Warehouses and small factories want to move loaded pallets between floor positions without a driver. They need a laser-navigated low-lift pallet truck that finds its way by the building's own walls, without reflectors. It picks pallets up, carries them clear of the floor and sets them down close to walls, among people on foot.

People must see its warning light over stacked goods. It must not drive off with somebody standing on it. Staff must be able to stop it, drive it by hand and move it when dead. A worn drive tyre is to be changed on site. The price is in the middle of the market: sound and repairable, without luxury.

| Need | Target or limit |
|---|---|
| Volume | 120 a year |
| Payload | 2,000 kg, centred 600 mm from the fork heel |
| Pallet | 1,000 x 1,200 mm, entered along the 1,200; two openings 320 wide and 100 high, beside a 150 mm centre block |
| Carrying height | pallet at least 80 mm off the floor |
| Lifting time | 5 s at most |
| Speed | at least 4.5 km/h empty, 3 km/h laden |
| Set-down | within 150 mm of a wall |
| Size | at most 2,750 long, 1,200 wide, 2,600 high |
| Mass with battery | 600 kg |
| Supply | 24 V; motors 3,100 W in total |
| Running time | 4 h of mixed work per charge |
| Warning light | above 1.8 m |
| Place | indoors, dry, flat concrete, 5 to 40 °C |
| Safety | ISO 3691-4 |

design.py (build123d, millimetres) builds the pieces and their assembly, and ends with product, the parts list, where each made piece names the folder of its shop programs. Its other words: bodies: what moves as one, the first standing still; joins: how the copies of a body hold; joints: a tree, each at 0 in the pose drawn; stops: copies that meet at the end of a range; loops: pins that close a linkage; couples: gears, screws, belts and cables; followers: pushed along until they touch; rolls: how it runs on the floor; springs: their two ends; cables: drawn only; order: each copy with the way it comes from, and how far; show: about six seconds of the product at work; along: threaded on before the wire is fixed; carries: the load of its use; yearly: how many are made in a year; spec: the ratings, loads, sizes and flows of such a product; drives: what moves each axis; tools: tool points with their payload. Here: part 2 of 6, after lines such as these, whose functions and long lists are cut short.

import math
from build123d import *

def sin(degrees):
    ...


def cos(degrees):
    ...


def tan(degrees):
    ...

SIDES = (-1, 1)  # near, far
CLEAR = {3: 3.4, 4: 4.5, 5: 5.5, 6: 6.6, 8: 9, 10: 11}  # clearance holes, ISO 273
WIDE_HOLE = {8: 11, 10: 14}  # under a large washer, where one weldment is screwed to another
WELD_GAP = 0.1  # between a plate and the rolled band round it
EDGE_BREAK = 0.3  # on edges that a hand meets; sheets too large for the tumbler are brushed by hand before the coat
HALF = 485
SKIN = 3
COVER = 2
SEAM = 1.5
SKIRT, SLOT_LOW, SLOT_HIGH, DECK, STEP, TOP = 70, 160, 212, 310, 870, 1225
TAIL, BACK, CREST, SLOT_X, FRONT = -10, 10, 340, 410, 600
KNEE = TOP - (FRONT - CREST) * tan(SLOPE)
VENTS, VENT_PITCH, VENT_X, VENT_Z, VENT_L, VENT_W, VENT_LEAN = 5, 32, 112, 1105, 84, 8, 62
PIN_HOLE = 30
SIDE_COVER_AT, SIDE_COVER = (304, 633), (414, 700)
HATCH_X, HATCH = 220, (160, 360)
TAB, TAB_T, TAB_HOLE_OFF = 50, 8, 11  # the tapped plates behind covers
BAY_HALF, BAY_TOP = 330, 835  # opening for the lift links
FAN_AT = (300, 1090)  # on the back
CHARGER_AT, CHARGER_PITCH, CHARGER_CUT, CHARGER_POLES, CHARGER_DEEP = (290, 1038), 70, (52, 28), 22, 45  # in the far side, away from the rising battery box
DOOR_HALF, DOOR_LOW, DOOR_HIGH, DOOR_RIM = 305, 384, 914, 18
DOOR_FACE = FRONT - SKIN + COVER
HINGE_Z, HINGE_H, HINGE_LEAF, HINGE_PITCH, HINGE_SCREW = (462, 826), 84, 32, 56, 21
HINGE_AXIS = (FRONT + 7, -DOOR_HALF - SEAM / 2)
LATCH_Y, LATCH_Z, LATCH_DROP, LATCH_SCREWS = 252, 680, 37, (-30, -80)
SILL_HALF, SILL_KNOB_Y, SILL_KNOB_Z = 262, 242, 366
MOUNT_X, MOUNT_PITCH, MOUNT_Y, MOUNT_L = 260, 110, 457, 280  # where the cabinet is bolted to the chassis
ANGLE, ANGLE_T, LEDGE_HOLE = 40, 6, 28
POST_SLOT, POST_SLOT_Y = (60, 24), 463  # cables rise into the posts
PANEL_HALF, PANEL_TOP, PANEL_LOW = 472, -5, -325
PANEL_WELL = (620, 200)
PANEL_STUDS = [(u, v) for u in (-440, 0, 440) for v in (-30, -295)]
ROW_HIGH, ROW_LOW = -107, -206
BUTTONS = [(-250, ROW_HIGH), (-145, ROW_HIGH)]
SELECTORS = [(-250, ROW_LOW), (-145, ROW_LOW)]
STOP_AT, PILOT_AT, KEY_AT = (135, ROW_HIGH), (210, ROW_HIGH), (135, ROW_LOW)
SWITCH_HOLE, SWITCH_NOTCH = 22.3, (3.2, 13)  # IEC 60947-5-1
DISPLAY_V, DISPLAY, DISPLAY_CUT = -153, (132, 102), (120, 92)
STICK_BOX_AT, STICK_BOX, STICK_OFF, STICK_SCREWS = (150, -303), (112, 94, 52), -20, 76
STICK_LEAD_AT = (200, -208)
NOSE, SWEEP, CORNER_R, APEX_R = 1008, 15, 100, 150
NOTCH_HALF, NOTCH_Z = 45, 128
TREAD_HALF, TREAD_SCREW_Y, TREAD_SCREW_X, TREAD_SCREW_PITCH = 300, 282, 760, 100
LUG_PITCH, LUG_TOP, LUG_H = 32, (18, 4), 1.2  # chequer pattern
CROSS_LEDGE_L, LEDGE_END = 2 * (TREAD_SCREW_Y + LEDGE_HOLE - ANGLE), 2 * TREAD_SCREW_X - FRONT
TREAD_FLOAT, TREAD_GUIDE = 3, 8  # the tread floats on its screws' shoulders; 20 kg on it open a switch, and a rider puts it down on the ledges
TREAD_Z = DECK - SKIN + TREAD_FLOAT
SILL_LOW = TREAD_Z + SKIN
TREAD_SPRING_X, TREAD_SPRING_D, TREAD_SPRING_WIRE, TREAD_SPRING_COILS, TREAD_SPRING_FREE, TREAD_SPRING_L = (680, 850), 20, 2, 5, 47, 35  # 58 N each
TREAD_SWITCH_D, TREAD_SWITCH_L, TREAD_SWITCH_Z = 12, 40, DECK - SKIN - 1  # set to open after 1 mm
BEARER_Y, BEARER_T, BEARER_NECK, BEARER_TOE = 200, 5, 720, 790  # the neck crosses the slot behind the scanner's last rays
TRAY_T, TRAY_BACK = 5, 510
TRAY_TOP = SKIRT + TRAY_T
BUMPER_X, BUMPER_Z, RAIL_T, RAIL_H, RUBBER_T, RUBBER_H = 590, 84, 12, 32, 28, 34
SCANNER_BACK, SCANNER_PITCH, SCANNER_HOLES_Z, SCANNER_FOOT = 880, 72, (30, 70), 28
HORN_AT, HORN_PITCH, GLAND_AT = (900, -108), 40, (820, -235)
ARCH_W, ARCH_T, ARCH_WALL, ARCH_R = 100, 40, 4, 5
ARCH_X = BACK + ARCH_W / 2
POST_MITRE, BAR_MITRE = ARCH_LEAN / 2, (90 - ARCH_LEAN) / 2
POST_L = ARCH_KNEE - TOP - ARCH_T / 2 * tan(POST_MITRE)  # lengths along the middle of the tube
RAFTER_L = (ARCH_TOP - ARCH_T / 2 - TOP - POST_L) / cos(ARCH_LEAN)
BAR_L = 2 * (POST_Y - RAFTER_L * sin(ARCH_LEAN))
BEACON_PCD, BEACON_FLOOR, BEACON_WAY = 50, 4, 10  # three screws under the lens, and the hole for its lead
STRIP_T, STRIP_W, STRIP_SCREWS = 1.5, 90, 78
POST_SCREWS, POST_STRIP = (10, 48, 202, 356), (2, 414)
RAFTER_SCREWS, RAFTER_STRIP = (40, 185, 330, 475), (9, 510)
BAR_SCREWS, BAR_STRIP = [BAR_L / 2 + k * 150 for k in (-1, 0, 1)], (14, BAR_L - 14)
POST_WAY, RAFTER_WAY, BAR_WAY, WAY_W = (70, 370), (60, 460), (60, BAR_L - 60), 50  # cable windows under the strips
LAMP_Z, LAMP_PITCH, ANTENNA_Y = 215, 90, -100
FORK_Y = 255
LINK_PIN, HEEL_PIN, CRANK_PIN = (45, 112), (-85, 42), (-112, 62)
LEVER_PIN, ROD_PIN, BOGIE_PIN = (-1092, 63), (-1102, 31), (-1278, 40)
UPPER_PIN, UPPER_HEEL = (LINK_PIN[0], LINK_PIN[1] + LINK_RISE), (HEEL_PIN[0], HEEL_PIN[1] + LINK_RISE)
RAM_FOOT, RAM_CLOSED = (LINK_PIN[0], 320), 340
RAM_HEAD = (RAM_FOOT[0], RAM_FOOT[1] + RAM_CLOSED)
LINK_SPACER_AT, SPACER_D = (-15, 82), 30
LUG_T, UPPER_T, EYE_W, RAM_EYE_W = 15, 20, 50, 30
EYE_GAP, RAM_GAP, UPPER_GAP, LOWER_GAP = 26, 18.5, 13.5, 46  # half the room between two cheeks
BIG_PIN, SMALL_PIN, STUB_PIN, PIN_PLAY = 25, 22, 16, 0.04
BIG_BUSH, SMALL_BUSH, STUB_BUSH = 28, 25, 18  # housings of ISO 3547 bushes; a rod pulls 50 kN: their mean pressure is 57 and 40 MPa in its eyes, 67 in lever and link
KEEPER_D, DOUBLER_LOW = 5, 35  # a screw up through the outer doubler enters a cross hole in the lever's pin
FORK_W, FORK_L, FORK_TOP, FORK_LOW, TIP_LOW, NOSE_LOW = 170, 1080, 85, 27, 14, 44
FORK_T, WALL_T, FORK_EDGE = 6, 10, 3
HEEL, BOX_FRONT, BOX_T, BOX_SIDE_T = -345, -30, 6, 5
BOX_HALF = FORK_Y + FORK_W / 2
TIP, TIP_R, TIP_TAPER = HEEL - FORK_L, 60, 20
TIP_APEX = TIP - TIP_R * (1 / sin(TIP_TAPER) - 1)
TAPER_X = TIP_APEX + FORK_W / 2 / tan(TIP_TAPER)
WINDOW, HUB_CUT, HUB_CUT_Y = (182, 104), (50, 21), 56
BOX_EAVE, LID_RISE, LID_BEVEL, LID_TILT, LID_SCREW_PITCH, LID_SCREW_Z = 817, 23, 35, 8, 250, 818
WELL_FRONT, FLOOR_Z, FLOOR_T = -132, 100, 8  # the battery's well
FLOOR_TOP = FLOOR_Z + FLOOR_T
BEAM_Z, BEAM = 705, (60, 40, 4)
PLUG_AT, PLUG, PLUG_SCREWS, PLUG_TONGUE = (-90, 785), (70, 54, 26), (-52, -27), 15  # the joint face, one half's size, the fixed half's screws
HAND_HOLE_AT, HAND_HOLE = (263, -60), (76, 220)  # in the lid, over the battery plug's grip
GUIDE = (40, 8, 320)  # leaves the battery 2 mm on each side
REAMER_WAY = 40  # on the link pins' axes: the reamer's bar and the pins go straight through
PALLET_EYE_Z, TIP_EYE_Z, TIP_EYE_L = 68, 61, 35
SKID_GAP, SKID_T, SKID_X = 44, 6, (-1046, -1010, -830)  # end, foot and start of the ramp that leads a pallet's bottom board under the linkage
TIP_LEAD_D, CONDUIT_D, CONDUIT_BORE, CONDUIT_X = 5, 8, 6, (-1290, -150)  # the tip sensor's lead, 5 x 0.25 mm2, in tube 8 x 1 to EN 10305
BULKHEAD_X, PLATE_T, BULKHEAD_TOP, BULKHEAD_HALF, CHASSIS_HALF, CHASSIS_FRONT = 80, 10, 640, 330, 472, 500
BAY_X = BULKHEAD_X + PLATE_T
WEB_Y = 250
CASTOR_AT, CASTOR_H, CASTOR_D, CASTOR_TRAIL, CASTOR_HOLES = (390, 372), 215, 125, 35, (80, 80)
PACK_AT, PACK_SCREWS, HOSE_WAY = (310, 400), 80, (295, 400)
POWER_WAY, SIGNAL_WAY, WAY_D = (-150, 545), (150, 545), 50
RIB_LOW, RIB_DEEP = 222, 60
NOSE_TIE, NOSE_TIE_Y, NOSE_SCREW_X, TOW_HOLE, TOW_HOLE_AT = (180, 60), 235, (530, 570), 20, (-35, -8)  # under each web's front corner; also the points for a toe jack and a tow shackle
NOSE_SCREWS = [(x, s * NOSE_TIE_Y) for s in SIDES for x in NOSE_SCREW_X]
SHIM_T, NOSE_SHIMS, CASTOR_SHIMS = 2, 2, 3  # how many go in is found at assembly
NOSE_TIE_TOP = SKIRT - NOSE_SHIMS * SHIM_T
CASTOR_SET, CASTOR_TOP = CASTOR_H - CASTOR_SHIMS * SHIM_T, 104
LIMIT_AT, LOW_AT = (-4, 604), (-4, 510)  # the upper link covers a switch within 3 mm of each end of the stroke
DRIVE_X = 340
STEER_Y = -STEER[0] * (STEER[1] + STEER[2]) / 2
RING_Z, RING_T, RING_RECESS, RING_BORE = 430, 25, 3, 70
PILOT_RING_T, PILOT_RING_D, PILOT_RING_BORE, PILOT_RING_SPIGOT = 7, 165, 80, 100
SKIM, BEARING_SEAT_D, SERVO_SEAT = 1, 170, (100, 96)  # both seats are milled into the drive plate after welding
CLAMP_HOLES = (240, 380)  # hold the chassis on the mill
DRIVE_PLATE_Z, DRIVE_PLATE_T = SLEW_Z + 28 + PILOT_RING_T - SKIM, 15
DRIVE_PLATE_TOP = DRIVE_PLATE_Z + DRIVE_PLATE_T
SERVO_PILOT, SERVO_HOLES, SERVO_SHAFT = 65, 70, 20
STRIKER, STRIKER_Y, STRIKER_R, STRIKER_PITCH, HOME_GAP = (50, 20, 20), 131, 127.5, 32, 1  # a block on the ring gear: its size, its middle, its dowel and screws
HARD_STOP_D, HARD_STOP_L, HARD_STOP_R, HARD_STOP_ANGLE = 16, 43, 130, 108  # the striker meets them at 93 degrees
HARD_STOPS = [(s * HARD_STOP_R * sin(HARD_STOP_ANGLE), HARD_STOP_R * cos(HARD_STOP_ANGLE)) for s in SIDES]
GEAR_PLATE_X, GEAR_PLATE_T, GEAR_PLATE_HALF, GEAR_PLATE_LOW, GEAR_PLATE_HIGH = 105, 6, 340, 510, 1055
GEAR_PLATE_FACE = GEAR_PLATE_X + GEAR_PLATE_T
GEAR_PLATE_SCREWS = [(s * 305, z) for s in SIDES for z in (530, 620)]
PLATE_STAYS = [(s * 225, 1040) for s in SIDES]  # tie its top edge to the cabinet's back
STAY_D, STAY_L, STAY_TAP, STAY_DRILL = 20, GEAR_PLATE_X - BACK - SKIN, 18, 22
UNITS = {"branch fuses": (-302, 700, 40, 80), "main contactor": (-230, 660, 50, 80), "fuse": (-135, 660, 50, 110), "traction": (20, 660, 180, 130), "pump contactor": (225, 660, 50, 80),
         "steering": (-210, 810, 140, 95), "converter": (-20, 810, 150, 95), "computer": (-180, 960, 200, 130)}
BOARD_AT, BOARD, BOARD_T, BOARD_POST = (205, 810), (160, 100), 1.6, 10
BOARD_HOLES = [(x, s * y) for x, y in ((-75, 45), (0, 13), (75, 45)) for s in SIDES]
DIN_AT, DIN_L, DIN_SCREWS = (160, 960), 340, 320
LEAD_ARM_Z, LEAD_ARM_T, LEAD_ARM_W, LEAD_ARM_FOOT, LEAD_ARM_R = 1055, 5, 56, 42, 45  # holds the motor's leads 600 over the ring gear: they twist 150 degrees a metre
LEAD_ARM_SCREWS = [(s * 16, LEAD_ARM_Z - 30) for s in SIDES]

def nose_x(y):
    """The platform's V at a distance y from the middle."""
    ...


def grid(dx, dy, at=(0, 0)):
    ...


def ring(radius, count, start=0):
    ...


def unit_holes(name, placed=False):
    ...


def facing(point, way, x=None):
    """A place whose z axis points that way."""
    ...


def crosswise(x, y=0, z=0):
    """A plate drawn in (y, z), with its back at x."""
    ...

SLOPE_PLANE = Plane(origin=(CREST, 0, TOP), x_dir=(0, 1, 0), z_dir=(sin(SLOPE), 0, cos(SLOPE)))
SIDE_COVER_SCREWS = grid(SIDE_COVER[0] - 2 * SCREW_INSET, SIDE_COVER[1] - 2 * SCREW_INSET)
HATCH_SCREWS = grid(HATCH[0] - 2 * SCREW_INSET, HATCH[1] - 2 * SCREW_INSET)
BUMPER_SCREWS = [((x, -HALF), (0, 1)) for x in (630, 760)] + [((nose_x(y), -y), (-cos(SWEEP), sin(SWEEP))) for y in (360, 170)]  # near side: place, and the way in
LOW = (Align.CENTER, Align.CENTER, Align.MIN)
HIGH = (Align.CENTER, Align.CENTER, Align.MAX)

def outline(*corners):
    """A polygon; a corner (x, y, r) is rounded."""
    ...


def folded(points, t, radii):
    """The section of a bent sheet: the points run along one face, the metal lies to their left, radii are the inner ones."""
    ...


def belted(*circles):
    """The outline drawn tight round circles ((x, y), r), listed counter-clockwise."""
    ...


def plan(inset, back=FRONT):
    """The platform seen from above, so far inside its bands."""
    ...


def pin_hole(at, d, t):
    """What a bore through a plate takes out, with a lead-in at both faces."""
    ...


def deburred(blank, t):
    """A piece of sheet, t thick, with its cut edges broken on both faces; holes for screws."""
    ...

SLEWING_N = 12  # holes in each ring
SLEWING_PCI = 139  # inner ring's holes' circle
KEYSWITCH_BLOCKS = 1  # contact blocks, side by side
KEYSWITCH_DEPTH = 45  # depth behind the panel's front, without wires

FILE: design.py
def make_keyswitch_contacts():
    deep = KEYSWITCH_DEPTH - 20
    with BuildPart() as block:
        with Locations((0, 0, -16)):
            Box(30, 34, 8)  # carrier, clamped on the barrel
        with Locations((0, 0, -14)):
            Cylinder(11.05, 4, mode=Mode.SUBTRACT)
        with Locations((0, 0, -16)):
            Box(24, 3, 4)
        with Locations((0, 0, -20 - deep / 2)):
            with GridLocations(20, 1, KEYSWITCH_BLOCKS, 1):
                Box(9.8, 40, deep)
        with Locations((0, 0, -KEYSWITCH_DEPTH)):
            with GridLocations(20, 30, KEYSWITCH_BLOCKS, 2):
                Cylinder(3.3, 8, mode=Mode.SUBTRACT)
        with Locations((0, 0, -KEYSWITCH_DEPTH + 3)):
            with GridLocations(20, 30, KEYSWITCH_BLOCKS, 2):
                Cylinder(2.9, 2)  # terminal screws
                with Locations((0, 0, -1)):
                    Box(5, 0.8, 1.2, mode=Mode.SUBTRACT)
        with Locations((0, 0, -KEYSWITCH_DEPTH + 8)):
            with GridLocations(20, 40, KEYSWITCH_BLOCKS, 2):
                Box(5, 8, 4, mode=Mode.SUBTRACT)  # wire entries
    return block.part


PILOT_D = 22  # body's thread
PILOT_HEAD = 29  # collar diameter
PILOT_FRONT = 12  # height in front of the panel
PILOT_DEPTH = 42  # depth behind the panel's front face
PILOT_SEAL = [28]  # outside diameter of the rubber ring under the collar, 1 mm thick, on sealed sizes
PILOT_NUT = 29  # nut diameter
PILOT_NUTH = 5  # nut thickness
PILOT_PANEL = 2  # panel thickness that the nut is drawn for
PILOT_SCREW = 6.5  # terminal screw's head


def make_pilot_body():
    with BuildPart() as body:
        Cylinder(PILOT_HEAD / 2, 0.25 * PILOT_FRONT, align=(Align.CENTER, Align.CENTER, Align.MIN))
        Cylinder(PILOT_D / 2, PILOT_DEPTH, align=(Align.CENTER, Align.CENTER, Align.MAX))
        for ring in PILOT_SEAL:
            with BuildSketch():
                Circle(PILOT_HEAD / 2 + 1)
                Circle(ring / 2, mode=Mode.SUBTRACT)
            extrude(amount=1, mode=Mode.SUBTRACT)
        with Locations((-PILOT_D / 2 - 1, 0, -PILOT_DEPTH), (PILOT_D / 2 + 1, 0, -PILOT_DEPTH)):  # a bay for each terminal, with a wall between
            Box(PILOT_D, 0.62 * PILOT_D, 9, align=(Align.CENTER, Align.CENTER, Align.MIN), mode=Mode.SUBTRACT)
        add(pilot_lens())
        add(pilot_terminals())
    return body.part


def pilot_lens():
    with BuildPart() as lens:
        with Locations((0, 0, 0.25 * PILOT_FRONT)):
            Cylinder(PILOT_HEAD / 2 - 1, 0.75 * PILOT_FRONT, align=(Align.CENTER, Align.CENTER, Align.MIN))
        fillet(lens.edges().group_by(Axis.Z)[-1], 0.3 * PILOT_FRONT)
        with Locations((0, 0, PILOT_FRONT)):
            Hole(4, 6)  # the buzzer sounds through this
    return lens.part


def make_pilot_nut():
    with BuildPart() as nut:
        with Locations((0, 0, -PILOT_PANEL)):
            Cylinder(PILOT_NUT / 2, PILOT_NUTH, align=(Align.CENTER, Align.CENTER, Align.MAX))
            Cylinder(PILOT_D / 2 + 0.05, PILOT_NUTH, align=(Align.CENTER, Align.CENTER, Align.MAX), mode=Mode.SUBTRACT)
        with Locations((0, 0, -PILOT_PANEL - PILOT_NUTH / 2)):
            with PolarLocations(PILOT_NUT / 2 + 0.5, 12):  # finger grips
                Cylinder(1.5, PILOT_NUTH, mode=Mode.SUBTRACT)
    return nut.part


def pilot_terminals():
    with BuildPart() as screws:
        with Locations((-PILOT_D / 4 - 0.5, 0, 9 - PILOT_DEPTH), (PILOT_D / 4 + 0.5, 0, 9 - PILOT_DEPTH)):
            Box(PILOT_SCREW, 0.55 * PILOT_D, 1, align=(Align.CENTER, Align.CENTER, Align.MAX))  # clamping plate
            Cylinder(PILOT_SCREW / 2, 4, align=(Align.CENTER, Align.CENTER, Align.MAX))
        with Locations((-PILOT_D / 4 - 0.5, 0, 5 - PILOT_DEPTH), (PILOT_D / 4 + 0.5, 0, 5 - PILOT_DEPTH)):
            Box(PILOT_SCREW, 0.8, 2.4, mode=Mode.SUBTRACT)
    return screws.part


FAN_S = 80  # side of the square frame
FAN_T = 25  # depth of the frame
FAN_P = 71.5  # pitch of the four screw holes
FAN_HOLE = 4.3  # screw hole
FAN_FL = 4  # thickness of each of the two flanges
FAN_BORE = 76.4  # air duct's inner diameter
FAN_HUB = 35  # rotor hub's diameter
FAN_BLADES = 7  # blades
FAN_ARMS = 4  # struts that hold the motor
FAN_ARM = 3  # depth of the struts
FAN_WIRE = 1.4  # lead's outer diameter


def make_fan_frame():
    with BuildPart() as frame:
        with BuildSketch(Plane.XY, Plane.XY.offset(FAN_T - FAN_FL)):
            RectangleRounded(FAN_S, FAN_S, (FAN_S - FAN_P) * 0.42)
        extrude(amount=FAN_FL)
        with Locations((0, 0, FAN_T / 2)):
            Cylinder(FAN_S / 2 - 0.2, FAN_T)
            Cylinder(FAN_BORE / 2, FAN_T, mode=Mode.SUBTRACT)
        with Locations((0, 0, FAN_ARM / 2)):
            Cylinder(FAN_HUB / 2, FAN_ARM)  # motor's base, with the circuit board inside
        reach = (FAN_BORE + 1 - FAN_HUB) / 2 + 1
        for k in range(FAN_ARMS):
            with Locations(Location((0, 0, 0), (0, 0, 360 / FAN_ARMS * k - 90)) * Location((FAN_HUB / 2 - 1 + reach / 2, 0, FAN_ARM / 2))):
                Box(reach, 2 * FAN_WIRE + 1.4, FAN_ARM)
        with Locations(*[(x, y, FAN_T / 2) for x in (-FAN_P / 2, FAN_P / 2) for y in (-FAN_P / 2, FAN_P / 2)]):
            Cylinder(FAN_HOLE / 2, FAN_T, mode=Mode.SUBTRACT)
        with Locations((0, -FAN_HUB / 2 + 1 - FAN_S / 2, FAN_WIRE / 2)):
            Box(2 * FAN_WIRE + 0.1, FAN_S, FAN_WIRE + 0.1, mode=Mode.SUBTRACT)  # the leads' channel, out through the flange
    return frame.part


def make_fan_rotor():
    low, high = FAN_ARM + 0.4, FAN_T - 0.5
    tall, tip = high - low - 0.8, FAN_BORE / 2 - 0.012 * FAN_S - 0.1
    with BuildPart() as blade:
        for r, lean in ((FAN_HUB / 2 - 0.6, 48), (tip + 2, 28)):
            c, s = math.cos(math.radians(lean)), math.sin(math.radians(lean))
            half = tall / s / 2 * 0.94
            with BuildSketch(Plane((r, 0, (low + high) / 2), (0, c, s), (1, 0, 0))):
                with BuildLine():
                    ThreePointArc((-half, 0), (0, half * 0.14 + 0.5 + FAN_S / 150), (half, 0))
                    ThreePointArc((half, 0), (0, half * 0.14), (-half, 0))
                make_face()
        loft()
        with Locations((0, 0, (low + high) / 2)):
            Cylinder(tip, high - low, mode=Mode.INTERSECT)
    with BuildPart() as rotor:
        with Locations((0, 0, (low + high) / 2)):
            Cylinder(FAN_HUB / 2, high - low)
        fillet(rotor.edges().group_by(Axis.Z)[-1], FAN_HUB * 0.04)
        for k in range(FAN_BLADES):
            add(blade.part.rotate(Axis.Z, 360 / FAN_BLADES * k))
    return rotor.part


# ---------------------------------------------------------------- Cabinet


def near_side_blank():
    flat_end = nose_x(HALF) - CORNER_R * tan((90 - SWEEP) / 2)
    with BuildPart() as side:
        with BuildSketch(Plane.XZ.offset(HALF - SKIN)):
            add(outline((TAIL, SKIRT), (flat_end - 20, SKIRT), (flat_end - 20, SLOT_LOW), (SLOT_X, SLOT_LOW, 2), (SLOT_X, SLOT_HIGH, 2), (flat_end - 20, SLOT_HIGH), (flat_end - 20, DECK),
                        (FRONT, DECK), (FRONT, KNEE, 2 * SKIN), (CREST, TOP, 2 * SKIN), (BACK, TOP), (BACK, STEP), (TAIL, STEP, 2 * SKIN)))
            with Locations(SIDE_COVER_AT):
                RectangleRounded(SIDE_COVER[0] + 2 * SEAM, SIDE_COVER[1] + 2 * SEAM, 2 + SEAM, mode=Mode.SUBTRACT)
            with Locations(*[(VENT_X + k * VENT_PITCH, VENT_Z) for k in range(VENTS)]):
                SlotOverall(VENT_L, VENT_W, rotation=VENT_LEAN, mode=Mode.SUBTRACT)
            with Locations(LINK_PIN):
                Circle(PIN_HOLE / 2, mode=Mode.SUBTRACT)  # the lower link's pin is driven out through this
        extrude(amount=SKIN)
        for low, high, end in ((SKIRT, SLOT_LOW, NOTCH_HALF), (SLOT_HIGH, DECK, TREAD_HALF)):  # the bands under and over the scanner's slot
            band = folded([(flat_end - 20, -HALF), (nose_x(HALF), -HALF), (nose_x(end), -end)], SKIN, [CORNER_R - SKIN])
            extrude(Pos(0, 0, low) * band, high - low, dir=(0, 0, 1))
        for (x, y), (u, v) in BUMPER_SCREWS:
            with Locations(facing((x, y, BUMPER_Z + 6), (u, v, 0))):
                Cylinder(CLEAR[5] / 2, 4 * SKIN, mode=Mode.SUBTRACT)
    return side.part


def make_near_side():
    return deburred(near_side_blank(), SKIN)


def far_side_blank():
    with BuildPart() as side:
        add(near_side_blank())
        mirror(about=Plane.XZ, mode=Mode.REPLACE)
        with BuildSketch(Plane.XZ.offset(-HALF)):
            with Locations(CHARGER_AT):
                RectangleRounded(*CHARGER_CUT, 3)
                with GridLocations(CHARGER_PITCH, 0, 2, 1):
                    Circle(CLEAR[4] / 2)
        extrude(amount=SKIN, mode=Mode.SUBTRACT)
    return side.part


def make_far_side():
    return deburred(far_side_blank(), SKIN)


def hood_blank():
    with BuildPart() as hood:
        extrude(Plane.XZ * folded([(FRONT, SLOT_HIGH), (FRONT, KNEE), (CREST, TOP), (BACK, TOP)], SKIN, [SKIN, SKIN]), HALF - SKIN, both=True)
        with BuildSketch(Plane.YZ.offset(FRONT)):
            door, sill = DOOR_HALF + SEAM, SILL_HALF + SEAM
            add(outline((-sill, SILL_LOW), (sill, SILL_LOW), (sill, DOOR_LOW - SEAM), (door, DOOR_LOW - SEAM), (door, DOOR_HIGH + SEAM), (-door, DOOR_HIGH + SEAM), (-door, DOOR_LOW - SEAM), (-sill, DOOR_LOW - SEAM)))
            with Locations(*[(HINGE_AXIS[1] - HINGE_SCREW, z + s * HINGE_PITCH / 2) for z in HINGE_Z for s in SIDES]):
                Circle(CLEAR[5] / 2)
        extrude(amount=-SKIN, mode=Mode.SUBTRACT)
        with BuildSketch(SLOPE_PLANE):
            with Locations((0, (ROW_HIGH + ROW_LOW) / 2)):
                RectangleRounded(*PANEL_WELL, 15)
            with Locations(*PANEL_STUDS):
                Circle(CLEAR[4] / 2)
        extrude(amount=-SKIN, mode=Mode.SUBTRACT)
        with BuildSketch(Plane.XY.offset(TOP)):
            with Locations((HATCH_X, 0)):
                RectangleRounded(HATCH[0] + 2 * SEAM, HATCH[1] + 2 * SEAM, 2 + SEAM)
            with Locations(*[(ARCH_X, s * POST_SLOT_Y) for s in SIDES]):
                SlotOverall(*POST_SLOT)
            with Locations(*[(STICK_BOX_AT[0] + s * STICK_SCREWS / 2, STICK_BOX_AT[1]) for s in SIDES]):
                Circle(CLEAR[5] / 2)
            with Locations(STICK_LEAD_AT):
                Circle(8)
        extrude(amount=-SKIN, mode=Mode.SUBTRACT)
    return hood.part


def make_hood():
    return deburred(hood_blank(), SKIN)


def back_blank():
    with BuildPart() as back:
        extrude(Plane.XZ * folded([(BACK, TOP - SKIN), (BACK, STEP), (TAIL, STEP), (TAIL, SKIRT)], SKIN, [SKIN, SKIN]), HALF - SKIN, both=True)
        with BuildSketch(Plane.YZ):
            add(outline((-BAY_HALF, 0), (BAY_HALF, 0), (BAY_HALF, BAY_TOP, 20), (-BAY_HALF, BAY_TOP, 20)))
            with Locations(FAN_AT):
                for k in range(-2, 3):
                    with Locations((0, 13 * k)):
                        SlotOverall(74 - 5 * k * k, 8)
            with Locations(*grid(FAN_P, FAN_P, FAN_AT)):
                Circle(CLEAR[4] / 2)
            with Locations(*PLATE_STAYS):
                Circle(WIDE_HOLE[8] / 2)
        extrude(amount=2 * BACK, both=True, mode=Mode.SUBTRACT)
    return back.part


def make_back():
    return deburred(back_blank(), SKIN)


def tray_blank():
    with BuildPart() as tray:
        with BuildSketch():
            add(plan(SKIN + WELD_GAP, TRAY_BACK))
            with Locations(*NOSE_SCREWS):
                Circle(WIDE_HOLE[10] / 2, mode=Mode.SUBTRACT)
            with Locations(*[(SCANNER_BACK - SCANNER_FOOT, s * SCANNER_PITCH / 2) for s in SIDES], *[(HORN_AT[0] - 35, HORN_AT[1] + s * HORN_PITCH / 2) for s in SIDES]):
                Circle(2.5, mode=Mode.SUBTRACT)  # M5
            with Locations(GLAND_AT):
                Circle(8, mode=Mode.SUBTRACT)  # M16 x 1.5
        extrude(amount=TRAY_T)
    return tray.part


def make_tray():
    return deburred(tray_blank(), TRAY_T)


def nose_band(half, high):
    with BuildPart() as band:
        extrude(folded([(nose_x(half), -half), (NOSE, 0), (nose_x(half), half)], SKIN, [APEX_R - SKIN]), high, dir=(0, 0, 1))
    return band.part


def make_tray_nose():
    return nose_band(NOTCH_HALF - WELD_GAP, NOTCH_Z - SKIRT)


def make_deck():
    with BuildPart() as deck:
        with BuildSketch():
            add(plan(SKIN + WELD_GAP))
            with Locations((0, TREAD_HALF)):
                Rectangle(2 * NOSE, HALF, align=(Align.CENTER, Align.MIN), mode=Mode.INTERSECT)
        extrude(amount=SKIN)
    return deck.part


def angle_bar(length):
    """Angle 40 x 40 x 6 along x, its corner on the axis."""
    with BuildPart() as bar:
        extrude(Plane.YZ * outline((0, 0), (ANGLE, 0), (ANGLE, ANGLE_T), (ANGLE_T, ANGLE_T), (ANGLE_T, ANGLE), (0, ANGLE)), length / 2, both=True)
    return bar.part


def make_ledge():  # carries the tread plate
    with BuildPart() as ledge:
        add(angle_bar(LEDGE_END - FRONT))
        with Locations((0, LEDGE_HOLE)):
            with GridLocations(TREAD_SCREW_PITCH, 0, 3, 1):
                Hole(3)  # M6
    return ledge.part


def make_cross_ledge():  # joins the ledges under the tread's back and front, and holds a switch
    with BuildPart() as ledge:
        add(angle_bar(CROSS_LEDGE_L))
        with Locations((0, ANGLE / 2)):
            Hole(TREAD_SWITCH_D / 2)  # M12 x 1
    return ledge.part


def make_bearer():  # stands on the tray and carries both cross ledges
    top, seat = DECK - SKIN, TREAD_Z - TREAD_SPRING_L
    under, low, back, front = top - ANGLE_T, top - ANGLE - 4, FRONT + ANGLE_T + 8, LEDGE_END - ANGLE_T - 8
    with BuildPart() as bearer:
        with BuildSketch():
            add(outline((TRAY_BACK, TRAY_TOP), (BEARER_TOE, TRAY_TOP), (BEARER_TOE, TRAY_TOP + 10), (BEARER_NECK, SLOT_LOW - 20, 30), (BEARER_NECK, SLOT_HIGH + 6, 20), (front, low - 15, 10),
                        (front, under), (LEDGE_END - ANGLE, under), (LEDGE_END - ANGLE, top), (FRONT + ANGLE, top), (FRONT + ANGLE, under), (back, under), (back, low, 5), (FRONT, low),
                        (FRONT, SLOT_HIGH), (FRONT - 2 * SKIN, SLOT_HIGH), (TRAY_BACK, TRAY_TOP + 20)))
            with Locations(((FRONT + BEARER_NECK) / 2 - 15, SLOT_LOW - 15)):
                Circle(35, mode=Mode.SUBTRACT)
            with Locations(*[(x, seat) for x in TREAD_SPRING_X]):  # each spring stands in two slits, on the tongue between them
                with GridLocations(TREAD_SPRING_D - 1, 0, 2, 1):
                    Rectangle(BEARER_T + 1, TREAD_SPRING_L, align=(Align.CENTER, Align.MIN), mode=Mode.SUBTRACT)
        extrude(amount=BEARER_T)
    return bearer.part


def make_tread_spring():
    return sleeve(TREAD_SPRING_D, TREAD_SPRING_D - 2 * TREAD_SPRING_WIRE, 0, TREAD_SPRING_L)


def make_mount():
    with BuildPart() as mount:
        add(angle_bar(MOUNT_L))
        with Locations((0, HALF - SKIN - MOUNT_Y)):
            with GridLocations(MOUNT_PITCH, 0, 3, 1):
                Hole(CLEAR[8] / 2)
    return mount.part


def make_tab():
    with BuildPart() as tab:
        with BuildSketch():
            with Locations((TAB_HOLE_OFF, TAB_HOLE_OFF)):
                RectangleRounded(TAB, TAB, 5)
            Circle(4, mode=Mode.SUBTRACT)  # M8
        extrude(amount=TAB_T)
    return tab.part


def make_door_stop():
    with BuildPart() as stop:
        with BuildSketch():
            RectangleRounded(32, 440, 4)
        extrude(amount=SKIN)
    return stop.part


def make_post():
    with BuildPart() as post:
        add(arch_tube(POST_L, 0, POST_MITRE, POST_SCREWS, POST_WAY))
        with Locations(facing((0, ARCH_T / 2, LAMP_Z), (0, 1, 0), (0, 0, 1))):  # for the lamp and its lead
            Hole(5, ARCH_WALL + 1)
            with GridLocations(LAMP_PITCH, 0, 2, 1):
                Hole(2, ARCH_WALL + 1)  # M4
    return post.part


def make_rafter():
    return arch_tube(RAFTER_L, POST_MITRE, BAR_MITRE, RAFTER_SCREWS, RAFTER_WAY)


def make_top_bar():
    with BuildPart() as bar:
        add(arch_tube(BAR_L, BAR_MITRE, BAR_MITRE, BAR_SCREWS, BAR_WAY))
        for x, y, d in ((0, 0, BEACON_WAY), (0, ANTENNA_Y, 8), *[(*at, 4) for at in ring(BEACON_PCD / 2, 3)]):  # M8 x 1 for the antenna, M4 for the beacon
            with Locations(facing((x, ARCH_T / 2, BAR_L / 2 + y), (0, 1, 0))):
                Hole(d / 2, ARCH_WALL + 1)
    return bar.part


def arch_tube(length, start, end, screws, way):
    """A mitred box tube along z; -y is the inside of the arch."""
    with BuildPart() as tube:
        with BuildSketch(Plane.XY.offset(-ARCH_T)):
            RectangleRounded(ARCH_W, ARCH_T, ARCH_R)
            RectangleRounded(ARCH_W - 2 * ARCH_WALL, ARCH_T - 2 * ARCH_WALL, ARCH_R - ARCH_WALL, mode=Mode.SUBTRACT)
        extrude(amount=length + 2 * ARCH_T)
        split(bisect_by=Plane((0, 0, 0), z_dir=(0, sin(start), cos(start))))
        split(bisect_by=Plane((0, 0, length), z_dir=(0, sin(end), -cos(end))))
        with BuildSketch(Plane.XZ.offset(ARCH_T / 2)):
            with Locations((0, sum(way) / 2)):
                RectangleRounded(WAY_W, way[1] - way[0], 10)
            with Locations(*[(s * STRIP_SCREWS / 2, z) for z in screws for s in SIDES]):
                Circle(2)  # M4
        extrude(amount=-ARCH_WALL, mode=Mode.SUBTRACT)
    return tube.part


def arch_strip(ends, screws):
    with BuildPart() as strip:
        with BuildSketch():
            with Locations((0, sum(ends) / 2)):
                RectangleRounded(STRIP_W, ends[1] - ends[0], 2)
            with Locations(*[(s * STRIP_SCREWS / 2, z) for z in screws for s in SIDES]):
                Circle(CLEAR[4] / 2, mode=Mode.SUBTRACT)
        extrude(amount=STRIP_T)
    return strip.part


def post_strip_blank():
    return arch_strip(POST_STRIP, POST_SCREWS)


def make_post_strip():
    return deburred(post_strip_blank(), STRIP_T)


def rafter_strip_blank():
    return arch_strip(RAFTER_STRIP, RAFTER_SCREWS)


def make_rafter_strip():
    return deburred(rafter_strip_blank(), STRIP_T)


def bar_strip_blank():
    return arch_strip(BAR_STRIP, BAR_SCREWS)


def make_bar_strip():
    return deburred(bar_strip_blank(), STRIP_T)


def flat_cover(size, screws):
    with BuildPart() as cover:
        with BuildSketch():
            RectangleRounded(*size, 2)
            with Locations(*screws):
                Circle(CLEAR[8] / 2, mode=Mode.SUBTRACT)
        extrude(amount=COVER)
    return cover.part


def side_cover_blank():
    return flat_cover(SIDE_COVER, SIDE_COVER_SCREWS)


def make_side_cover():
    return deburred(side_cover_blank(), COVER)


def hatch_blank():
    return flat_cover(HATCH, HATCH_SCREWS)


def make_hatch():
    return deburred(hatch_blank(), COVER)


def sill_blank():
    return flat_cover((2 * SILL_HALF, DOOR_LOW - SILL_LOW - 2 * SEAM), [(s * SILL_KNOB_Y, SILL_KNOB_Z - (DOOR_LOW + SILL_LOW) / 2) for s in SIDES])


def make_sill():
    return deburred(sill_blank(), COVER)


def door_blank():
    with BuildPart() as door:
        rim = DOOR_FACE - DOOR_RIM  # top and bottom edges are folded in
        extrude(Plane.XZ * folded([(rim, DOOR_LOW), (DOOR_FACE, DOOR_LOW), (DOOR_FACE, DOOR_HIGH), (rim, DOOR_HIGH)], COVER, [COVER, COVER]), DOOR_HALF, both=True)
        with BuildSketch(Plane.YZ.offset(DOOR_FACE)):
            with Locations(*[(HINGE_AXIS[1] + HINGE_SCREW, z + s * HINGE_PITCH / 2) for z in HINGE_Z for s in SIDES]):
                Circle(CLEAR[5] / 2)
            with Locations(*[(LATCH_Y, LATCH_Z + z) for z in LATCH_SCREWS]):
                Circle(CLEAR[4] / 2)
            with Locations((LATCH_Y, LATCH_Z)):
                Circle(9.25)
        extrude(amount=-COVER, mode=Mode.SUBTRACT)
    return door.part


def make_door():
    return deburred(door_blank(), COVER)


def panel_blank():
    with BuildPart() as panel:
        with BuildSketch():
            with Locations((0, (PANEL_TOP + PANEL_LOW) / 2)):
                RectangleRounded(2 * PANEL_HALF, PANEL_TOP - PANEL_LOW, 2)
            with Locations(*BUTTONS, *SELECTORS, STOP_AT, PILOT_AT, KEY_AT):
                Circle(SWITCH_HOLE / 2, mode=Mode.SUBTRACT)
                Rectangle(*SWITCH_NOTCH, align=(Align.CENTER, Align.MIN), mode=Mode.SUBTRACT)
            with Locations((0, DISPLAY_V)):
                Rectangle(*DISPLAY_CUT, mode=Mode.SUBTRACT)
            with Locations(*PANEL_STUDS):
                Circle(2, mode=Mode.SUBTRACT)
        extrude(amount=COVER)
    return panel.part


def make_panel():
    return deburred(panel_blank(), COVER)


def tread_lugs():
    """The chequer pattern: x, y and angle of each raised lug."""
    spots = [(FRONT + 28 + i * LUG_PITCH, j * LUG_PITCH, 45 if (i + j) % 2 else -45) for i in range(12) for j in range(-8, 9)]
    return [(x, y, a) for x, y, a in spots if x < nose_x(y) - 24]


def make_tread():
    half = TREAD_HALF - SEAM
    with BuildPart() as lug:
        with BuildSketch():
            Rectangle(LUG_TOP[0] + 2 * LUG_H, LUG_TOP[1] + 2 * LUG_H)
        extrude(amount=LUG_H, taper=45)
    with BuildPart() as tread:
        with BuildSketch():
            add(outline((FRONT + SEAM, -half), (nose_x(half), -half), (NOSE, 0, APEX_R), (nose_x(half), half), (FRONT + SEAM, half)))
            with Locations(*[(TREAD_SCREW_X + k * TREAD_SCREW_PITCH, s * TREAD_SCREW_Y) for k in (-1, 0, 1) for s in SIDES]):
                Circle(CLEAR[TREAD_GUIDE] / 2, mode=Mode.SUBTRACT)
        extrude(amount=SKIN)
        chamfer([edge for face in tread.faces().filter_by(Axis.Z) for edge in face.outer_wire().edges()], EDGE_BREAK)
        for z, mode in ((SKIN, Mode.ADD), (0, Mode.SUBTRACT)):  # embossed from below
            with Locations(*[Location((x, y, z), a) for x, y, a in tread_lugs()]):
                add(lug.part, mode=mode)
    return tread.part


def tread_nose_blank():
    return nose_band(TREAD_HALF - SEAM, DECK - SKIN - SLOT_HIGH)


def make_tread_nose():
    return deburred(tread_nose_blank(), SKIN)


def make_scanner_bracket():
    with BuildPart() as bracket:
        extrude(Plane.XZ * folded([(-SCANNER_FOOT - 14, 0), (0, 0), (0, 84)], SKIN, [SKIN]), 50, both=True)
        with Locations(*[(-SCANNER_FOOT, s * SCANNER_PITCH / 2) for s in SIDES]):
            Hole(CLEAR[5] / 2)
        with BuildSketch(Plane.YZ):
            with Locations(*[(s * SCANNER_PITCH / 2, z) for z in SCANNER_HOLES_Z for s in SIDES]):
                Circle(CLEAR[5] / 2)
        extrude(amount=-SKIN, mode=Mode.SUBTRACT)
    return bracket.part


def make_electrical_plate():  # also spreads the drives' heat
    with BuildPart() as plate:
        with BuildSketch():
            with Locations((0, (GEAR_PLATE_LOW + GEAR_PLATE_HIGH) / 2)):
                RectangleRounded(2 * GEAR_PLATE_HALF, GEAR_PLATE_HIGH - GEAR_PLATE_LOW, 8)
        extrude(amount=GEAR_PLATE_T)
        with BuildSketch():
            with Locations(*GEAR_PLATE_SCREWS, *PLATE_STAYS):
                Circle(CLEAR[8] / 2)
            with Locations(*[p for name in UNITS for p in unit_holes(name, True)], *[(DIN_AT[0] + s * DIN_SCREWS / 2, DIN_AT[1]) for s in SIDES]):
                Circle(2)  # M4
            with Locations(*[(BOARD_AT[0] + y, BOARD_AT[1] + z) for y, z in BOARD_HOLES]):
                Circle(1.5)  # M3
            with Locations(*LEAD_ARM_SCREWS):
                Circle(3)  # M6
            with Locations(POWER_WAY, SIGNAL_WAY):
                Circle(WAY_D / 2)
        extrude(amount=GEAR_PLATE_T, mode=Mode.SUBTRACT)
    return plate.part


def make_plate_stay():
    with BuildPart() as stay:
        Cylinder(STAY_D / 2, STAY_L, align=LOW)
        add([blind((0, 0, z), (0, 0, way), 8, STAY_TAP, 6.8, STAY_DRILL) for z, way in ((0, 1), (STAY_L, -1))], mode=Mode.SUBTRACT)  # M8
    return stay.part

def make_lead_arm():  # its origin is on the steering axis, in its top face
    reach, half = DRIVE_X - GEAR_PLATE_FACE, LEAD_ARM_W / 2
    with BuildPart() as arm:
        extrude(Plane.XZ * folded([(0, 0), (-reach, 0), (-reach, -LEAD_ARM_FOOT)], LEAD_ARM_T, [LEAD_ARM_T]), half, both=True)
        Cylinder(LEAD_ARM_R, LEAD_ARM_T, align=HIGH)
        Hole(RING_BORE / 2)
        with Locations(*[facing((LEAD_ARM_T - reach, y, z - LEAD_ARM_Z), (1, 0, 0)) for y, z in LEAD_ARM_SCREWS]):
            Hole(CLEAR[6] / 2, LEAD_ARM_T)
    return arm.part


def make_io_board():
    with BuildPart() as board:
        with BuildSketch():
            Rectangle(*BOARD)
            with Locations(*BOARD_HOLES):
                Circle(1.6, mode=Mode.SUBTRACT)
        extrude(amount=BOARD_T)
    return board.part


# ---------------------------------------------------------------- Chassis


def bulkhead_blank():
    shoulder = CASTOR_H + PLATE_T
    with BuildPart() as plate:
        with BuildSketch():
            half = [(CHASSIS_HALF, SKIRT + 80), (CHASSIS_HALF, shoulder), (BULKHEAD_HALF + 30, shoulder + 120), (BULKHEAD_HALF + 30, HOSE_WAY[1] + 40), (BULKHEAD_HALF, DRIVE_PLATE_TOP), (BULKHEAD_HALF, BULKHEAD_TOP, 15)]
            add(outline((BULKHEAD_HALF, SKIRT), *half, *[(-c[0], *c[1:]) for c in half[::-1]], (-BULKHEAD_HALF, SKIRT)))
            with Locations((0, 160)):
                RectangleRounded(340, 110, 30, mode=Mode.SUBTRACT)
            with Locations(POWER_WAY, SIGNAL_WAY, HOSE_WAY):
                Circle(WAY_D / 2, mode=Mode.SUBTRACT)
            with Locations(*GEAR_PLATE_SCREWS):
                Circle(4, mode=Mode.SUBTRACT)  # M8
        extrude(amount=PLATE_T)
    return plate.part


def make_bulkhead():
    return deburred(bulkhead_blank(), PLATE_T)


def web_blank():
    with BuildPart() as web:
        with BuildSketch():
            add(outline((BAY_X, SKIRT), (CHASSIS_FRONT - NOSE_TIE[0] / 2, NOSE_TIE_TOP), (CHASSIS_FRONT, NOSE_TIE_TOP), (CHASSIS_FRONT, DRIVE_PLATE_Z), (BAY_X, DRIVE_PLATE_Z)))
            with Locations((DRIVE_X - 45, 148)):
                RectangleRounded(210, 70, 30, mode=Mode.SUBTRACT)
            with Locations((DRIVE_X - 45, 305)):
                RectangleRounded(270, 90, 30, mode=Mode.SUBTRACT)
            with Locations(*[(PACK_AT[0] + s * PACK_SCREWS / 2, PACK_AT[1]) for s in SIDES]):
                Circle(CLEAR[10] / 2, mode=Mode.SUBTRACT)
        extrude(amount=PLATE_T)
    return web.part


def make_web():
    return deburred(web_blank(), PLATE_T)


def make_nose_tie():  # ties the cabinet's tray to a web
    with BuildPart() as tie:
        with BuildSketch():
            RectangleRounded(*NOSE_TIE, 5)
            with Locations(*[(x - CHASSIS_FRONT, 0) for x in NOSE_SCREW_X]):
                Circle(5, mode=Mode.SUBTRACT)  # M10
            with Locations(TOW_HOLE_AT):
                Circle(TOW_HOLE / 2, mode=Mode.SUBTRACT)
        extrude(amount=PLATE_T)
    return tie.part


def make_nose_shim():
    with BuildPart() as shim:
        with BuildSketch():
            with Locations((sum(NOSE_SCREW_X) / 2, 0)):
                RectangleRounded(CHASSIS_FRONT + NOSE_TIE[0] / 2 - TRAY_BACK, NOSE_TIE[1], 5)
            with Locations(*[(x, 0) for x in NOSE_SCREW_X]):
                Circle(CLEAR[10] / 2, mode=Mode.SUBTRACT)
        extrude(amount=SHIM_T)
    return shim.part


def make_rib():  # backs the bulkhead where the cylinder stands
    with BuildPart() as rib:
        with BuildSketch():
            add(outline((BAY_X, RIB_LOW), (BAY_X + 20, RIB_LOW), (BAY_X + RIB_DEEP, RAM_FOOT[1] - 30, 40), (BAY_X + RIB_DEEP, DRIVE_PLATE_Z), (BAY_X, DRIVE_PLATE_Z)))
        extrude(amount=PLATE_T)
    return rib.part


def drive_plate_blank():
    with BuildPart() as plate:
        with BuildSketch():
            with Locations(((BAY_X + CHASSIS_FRONT) / 2 - DRIVE_X, 0)):
                Rectangle(CHASSIS_FRONT - BAY_X, 2 * (WEB_Y + PLATE_T))
            Circle(PILOT_RING_SPIGOT / 2, mode=Mode.SUBTRACT)
            with PolarLocations(SLEWING_PCI / 2, SLEWING_N):
                Circle(CLEAR[8] / 2, mode=Mode.SUBTRACT)
            with Locations((0, STEER_Y)):
                Circle(SERVO_PILOT / 2, mode=Mode.SUBTRACT)
                with GridLocations(SERVO_HOLES, SERVO_HOLES, 2, 2):
                    Circle(3, mode=Mode.SUBTRACT)  # M6
            with Locations(*HARD_STOPS):
                Circle(HARD_STOP_D / 2, mode=Mode.SUBTRACT)  # reamed for the stop pins
            with Locations((0, STRIKER_R)):
                Circle(4, mode=Mode.SUBTRACT)  # M8 x 1 for the home switch
            with Locations(*grid(*CLAMP_HOLES)):
                Circle(CLEAR[8] / 2, mode=Mode.SUBTRACT)
        extrude(amount=DRIVE_PLATE_T)
    return plate.part


def make_drive_plate():
    with BuildPart() as plate:
        add(drive_plate_blank())
        Cylinder(BEARING_SEAT_D / 2, SKIM, align=LOW, mode=Mode.SUBTRACT)
        with BuildSketch(Plane.XY.offset(DRIVE_PLATE_T)):
            with Locations((0, STEER_Y)):
                RectangleRounded(*SERVO_SEAT, 12)
        extrude(amount=-SKIM, mode=Mode.SUBTRACT)
    return plate.part


def make_castor_plate():
    with BuildPart() as plate:
        with BuildSketch():
            add(outline((BAY_X, WEB_Y + PLATE_T), (CHASSIS_FRONT, WEB_Y + PLATE_T), (CHASSIS_FRONT - 30, CHASSIS_HALF, 20), (BAY_X, CHASSIS_HALF)))
            with Locations((BAY_X + 130, WEB_Y + 105)):
                RectangleRounded(170, 110, 30, mode=Mode.SUBTRACT)
            with Locations(*grid(*CASTOR_HOLES, CASTOR_AT)):
                Circle(5, mode=Mode.SUBTRACT)  # M10
            with Locations((MOUNT_X, MOUNT_Y)):
                with GridLocations(MOUNT_PITCH, 0, 3, 1):
                    Circle(4, mode=Mode.SUBTRACT)  # M8
        extrude(amount=PLATE_T)
    return plate.part


def make_castor_shim():
    with BuildPart() as shim:
        with BuildSketch():
            RectangleRounded(CASTOR_TOP, CASTOR_TOP, 10)
            Circle(30, mode=Mode.SUBTRACT)
            with Locations(*grid(*CASTOR_HOLES)):
                Circle(CLEAR[10] / 2, mode=Mode.SUBTRACT)
        extrude(amount=SHIM_T)
    return shim.part


def make_gusset():
    with BuildPart() as gusset:
        extrude(outline((12, 0), (160, 0), (160, 15), (15, 160), (0, 160), (0, 12)), PLATE_T, dir=(0, 0, 1))
    return gusset.part


def lug(foot, radius, half):
    """A cheek for a 25 mm pin at the origin; its foot is welded at x = foot."""
    way = math.degrees(math.atan2(half, abs(foot)) + math.acos(radius / math.hypot(foot, half)))
    side = math.copysign(1, foot)
    with BuildPart() as cheek:
        with BuildSketch():
            Circle(radius)
            add(outline((foot, -half), (foot, half), (side * radius * cos(way), radius * sin(way)), (side * radius * cos(way), -radius * sin(way))))
        extrude(amount=LUG_T)
        add(pin_hole((0, 0), BIG_PIN, LUG_T), mode=Mode.SUBTRACT)
    return cheek.part


def make_chassis_lug():
    return lug(BULKHEAD_X - LINK_PIN[0], 28, LINK_PIN[1] - SKIRT)


def make_switch_bracket():
    with BuildPart() as bracket:
        with BuildSketch():
            add(outline((-14, -14, 8), (BULKHEAD_X - LIMIT_AT[0], -6), (BULKHEAD_X - LIMIT_AT[0], 30), (-14, 14, 8)))
            Circle(6, mode=Mode.SUBTRACT)  # M12 x 1
        extrude(amount=BOX_T)
    return bracket.part


# ---------------------------------------------------------------- Fork frame


def eave(x):
    """The height of the box's side."""
    return BOX_EAVE + (x - HEEL) * tan(LID_TILT)


def box_side_blank():
    x, z = HEEL_PIN
    notch = [(x + s * REAMER_WAY / 2, *rest) for s, rest in ((-1, (FORK_LOW,)), (-1, (z + REAMER_WAY / 2, 15)), (1, (z + REAMER_WAY / 2, 15)), (1, (FORK_LOW,)))]
    with BuildPart() as side:
        with BuildSketch():
            add(outline((HEEL, FORK_LOW), *notch, (BOX_FRONT, FORK_LOW, 10), (BOX_FRONT, eave(BOX_FRONT)), (HEEL, BOX_EAVE)))
            with Locations(UPPER_HEEL):
                Circle(REAMER_WAY / 2, mode=Mode.SUBTRACT)
        extrude(amount=BOX_SIDE_T)
    return side.part


def make_box_side():
    return deburred(box_side_blank(), BOX_SIDE_T)


def make_battery_guide():
    w, t, high = GUIDE
    with BuildPart() as guide:
        Box(w, t, high + t, align=LOW)
        split(bisect_by=Plane((0, 0, high), z_dir=(0, 1, -1)))  # lead-in
    return guide.part


def box_back_blank():
    inner, ridge = FORK_Y - FORK_W / 2, BOX_EAVE + LID_RISE - 3
    with BuildPart() as back:
        with BuildSketch():
            half = [(inner, 45), (inner, FORK_TOP), (BOX_HALF, FORK_TOP), (BOX_HALF, BOX_EAVE + 3), (BOX_HALF - 25, ridge)]
            add(outline(*half, *[(-y, z) for y, z in half[::-1]]))
            with Locations((0, PALLET_EYE_Z)):
                Circle(9, mode=Mode.SUBTRACT)  # M18 x 1 for the pallet sensor
            with Locations((0, LID_SCREW_Z)):
                with GridLocations(LID_SCREW_PITCH, 0, 3, 1):
                    Circle(3, mode=Mode.SUBTRACT)  # M6
        extrude(amount=BOX_T)
    return back.part


def make_box_back():
    return deburred(box_back_blank(), BOX_T)


def make_box_front():
    with BuildPart() as front:
        with BuildSketch():
            add(outline((-BOX_HALF, FLOOR_TOP), (BOX_HALF, FLOOR_TOP), (BOX_HALF, BOX_EAVE), (-BOX_HALF, BOX_EAVE)))
            with Locations(*[(s * 125, 380) for s in SIDES]):
                RectangleRounded(140, 380, 30, mode=Mode.SUBTRACT)
            with Locations(*[(PLUG_AT[0] + y, PLUG_AT[1]) for y in PLUG_SCREWS]):
                Circle(3, mode=Mode.SUBTRACT)  # M6
        extrude(amount=BOX_T)
    return front.part


def box_floor_blank():
    with BuildPart() as floor:
        with BuildSketch():
            add(outline((HEEL + BOX_T, -BOX_HALF), (WELL_FRONT, -BOX_HALF), (WELL_FRONT, BOX_HALF), (HEEL + BOX_T, BOX_HALF)))
            with Locations(*[((HEEL + WELL_FRONT) / 2, s * 100) for s in SIDES]):
                Circle(10, mode=Mode.SUBTRACT)  # drains
        extrude(amount=FLOOR_T)
    return floor.part


def make_box_floor():
    return deburred(box_floor_blank(), FLOOR_T)


def make_beam():
    w, h, wall = BEAM
    with BuildPart() as beam:
        with BuildSketch():
            RectangleRounded(w, h, 1.5 * wall)
            RectangleRounded(w - 2 * wall, h - 2 * wall, wall / 2, mode=Mode.SUBTRACT)
        extrude(amount=BOX_HALF, both=True)
        with Locations(facing((0, h / 2, 0), (0, 1, 0))):
            Hole(3, wall + 1)  # vent for welding
    return beam.part


def make_spine():  # takes the cylinder's push
    x, z = RAM_HEAD
    with BuildPart() as spine:
        with BuildSketch():
            add(outline((WELL_FRONT, FLOOR_Z), (WELL_FRONT + 35, FLOOR_Z), (WELL_FRONT + 92, z - 130, 60), (x - 40, z - 32, 20), (x + 30, z - 32, 28), (x + 30, z + 32, 28), (WELL_FRONT + BEAM[0] + 10, BEAM_Z), (WELL_FRONT, BEAM_Z)))
            with Locations(UPPER_HEEL):
                Circle(BIG_PIN / 2 + 2.5, mode=Mode.SUBTRACT)  # one bar reams all four frame lugs
        extrude(amount=LUG_T)
        add(pin_hole(RAM_HEAD, BIG_PIN, LUG_T), mode=Mode.SUBTRACT)
    return spine.part


def make_heel_lug():  # also shuts the crank pin in
    x, z = HEEL_PIN
    with BuildPart() as cheek:
        with BuildSketch():
            add(outline((HEEL + BOX_T, FLOOR_Z), (HEEL + BOX_T, FORK_TOP - FORK_T), (WELL_FRONT - 30, z - 22, 40), (x + 26, z - 22, 22), (x + 26, FLOOR_Z, 30), (WELL_FRONT + 15, 2 * FLOOR_Z), (WELL_FRONT, 2 * FLOOR_Z), (WELL_FRONT, FLOOR_Z)))
        extrude(amount=LUG_T)
        add(pin_hole(HEEL_PIN, BIG_PIN, LUG_T), mode=Mode.SUBTRACT)
    return cheek.part


def make_frame_lug():
    return lug(WELL_FRONT - HEEL_PIN[0], 26, 50)


def deck_plate():
    half = FORK_W / 2
    with BuildPart() as plate:
        with BuildSketch():
            add(outline((HEEL + BOX_T, half), (TAPER_X, half), (TIP_APEX, 0, TIP_R), (TAPER_X, -half), (HEEL + BOX_T, -half)))
            with Locations((BOGIE_PIN[0], 0)):
                RectangleRounded(*WINDOW, 28, mode=Mode.SUBTRACT)
            with Locations(*[(LEVER_PIN[0] - 5, s * HUB_CUT_Y) for s in SIDES]):
                RectangleRounded(*HUB_CUT, 4, mode=Mode.SUBTRACT)  # room for the lever's hubs
        extrude(amount=FORK_T)
    return plate.part


def make_fork_deck():
    with BuildPart() as deck:
        add(deck_plate())
        fillet(deck.faces().sort_by(Axis.Z)[-1].outer_wire().edges().sort_by(Axis.X)[:-1], FORK_EDGE)
        chamfer([edge for face in deck.faces().filter_by(Axis.Z) for window in face.inner_wires() for edge in window.edges()], EDGE_BREAK)
    return deck.part


def fork_wall_blank():
    end, under = TAPER_X + FORK_T * sin(TIP_TAPER) + WELD_GAP, FORK_TOP - FORK_T
    with BuildPart() as wall:
        with BuildSketch():
            add(outline((end, TIP_LOW), (LEVER_PIN[0] + 5, TIP_LOW, 30), (LEVER_PIN[0] + 37, FORK_LOW, 30), (WELL_FRONT, FORK_LOW), (WELL_FRONT, FLOOR_Z), (HEEL + BOX_T, FLOOR_Z), (HEEL + BOX_T, under), (end, under)))
        extrude(amount=WALL_T)
        add(pin_hole(LEVER_PIN, BIG_PIN, WALL_T), mode=Mode.SUBTRACT)
    return wall.part


def make_fork_wall():
    return deburred(fork_wall_blank(), WALL_T)


def make_skid():
    (end, foot, start), under = SKID_X, FORK_TOP - FORK_T
    with BuildPart() as skid:
        with BuildSketch():
            add(outline((end, TIP_LOW + 6), (end + 14, TIP_LOW, 20), (foot, TIP_LOW), (start, FORK_LOW + 1, 10), (start + 30, under), (end, under)))
            with Locations(((foot + start) / 2 - 10, under - 26)):
                SlotOverall(150, 26, mode=Mode.SUBTRACT)
        extrude(amount=SKID_T)
    return skid.part


def make_conduit():
    return sleeve(CONDUIT_D, CONDUIT_BORE, *CONDUIT_X)


def fork_band():
    half, leg = FORK_W / 2, (FORK_W / 2 / sin(TIP_TAPER) - TIP_R / tan(TIP_TAPER))
    with BuildPart() as nose:
        band = folded([(TAPER_X, half), (TIP_APEX, 0), (TAPER_X, -half)], FORK_T, [TIP_R - FORK_T])
        extrude(Pos(0, 0, TIP_LOW) * band, FORK_TOP - FORK_T - TIP_LOW, dir=(0, 0, 1))
        for s in SIDES:  # the lower edge rises toward the tip
            flank = Plane((TAPER_X, s * half, 0), x_dir=(-cos(TIP_TAPER), -s * sin(TIP_TAPER), 0), z_dir=(-s * sin(TIP_TAPER), cos(TIP_TAPER), 0))
            extrude(flank * outline((0, 0), (leg, 0), (leg, NOSE_LOW), (0, TIP_LOW)), 2 * FORK_T, both=True, mode=Mode.SUBTRACT)
        centre = TIP + TIP_R
        sector = outline((centre, 0), (centre - 2 * TIP_R * sin(TIP_TAPER), 2 * TIP_R * cos(TIP_TAPER)), (centre - 3 * TIP_R, 0), (centre - 2 * TIP_R * sin(TIP_TAPER), -2 * TIP_R * cos(TIP_TAPER)))
        extrude(sector, NOSE_LOW, dir=(0, 0, 1), mode=Mode.SUBTRACT)
    return nose.part


def make_fork_nose():
    with BuildPart() as nose:
        add(fork_band())
        with Locations(facing((TIP, 0, TIP_EYE_Z), (-1, 0, 0))):
            Hole(9, 2 * FORK_T)  # M18 x 1 for the tip sensor
    return nose.part


def make_doubler():  # backs the lever's pin and shuts the rod's pin in
    x, z = LEVER_PIN
    with BuildPart() as doubler:
        extrude(outline((x - 35, DOUBLER_LOW, 8), (x + 40, DOUBLER_LOW, 8), (x + 40, FORK_TOP - FORK_T), (x - 35, FORK_TOP - FORK_T)), WALL_T, dir=(0, 0, 1))
        add(pin_hole(LEVER_PIN, BIG_PIN, WALL_T), mode=Mode.SUBTRACT)
        with Locations(facing((x, DOUBLER_LOW, WALL_T / 2), (0, -1, 0))):
            Hole(KEEPER_D / 2, z - DOUBLER_LOW)  # M5
    return doubler.part


def lid_blank():
    """In its own frame the top is level, with the back edge at x = 0."""
    length, half, flat = (BOX_FRONT - HEEL) / cos(LID_TILT), BOX_HALF + BOX_SIDE_T, BOX_HALF + BOX_SIDE_T - LID_RISE / tan(LID_BEVEL)
    drop = 34
    with BuildPart() as lid:
        eaves = folded([(half, 2.2 - LID_RISE), (flat, 0), (-flat, 0), (-half, 2.2 - LID_RISE)], COVER, [COVER, COVER])
        extrude(Plane.YZ.offset(8) * eaves, length - 16, dir=(1, 0, 0))
        lean = drop * tan(LID_TILT)  # both skirts hang plumb
        extrude(Plane.XZ * folded([(length - lean, -drop), (length, 0), (0, 0), (-lean, -drop)], COVER, [COVER, COVER]), flat - 6, both=True)
        with BuildSketch(Plane(LID_PLACE.inverse() * crosswise(HEEL, 0, LID_SCREW_Z))):
            with GridLocations(LID_SCREW_PITCH, 0, 3, 1):
                Circle(CLEAR[6] / 2)
        extrude(amount=2 * COVER, both=True, mode=Mode.SUBTRACT)
        with BuildSketch():
            with Locations(HAND_HOLE_AT):
                RectangleRounded(*HAND_HOLE, 25)
        extrude(amount=-COVER, mode=Mode.SUBTRACT)
    return lid.part


def make_lid():
    return deburred(lid_blank(), COVER)


LID_PLACE = Pos(HEEL - COVER, 0, BOX_EAVE + LID_RISE) * Rot(0, -LID_TILT, 0)


# ---------------------------------------------------------------- Linkage


def make_lower_link():
    with BuildPart() as link:
        with BuildSketch():
            add(belted((HEEL_PIN, 23), (LINK_PIN, 26), (CRANK_PIN, 28)))
            with Locations(LINK_PIN, HEEL_PIN):
                Circle(BIG_BUSH / 2, mode=Mode.SUBTRACT)
            with Locations(CRANK_PIN):
                Circle(BIG_PIN / 2, mode=Mode.SUBTRACT)
        extrude(amount=LUG_T)
    return link.part


def make_link_spacer():
    with BuildPart() as spacer:
        Cylinder(SPACER_D / 2, 2 * EYE_GAP)
    return spacer.part
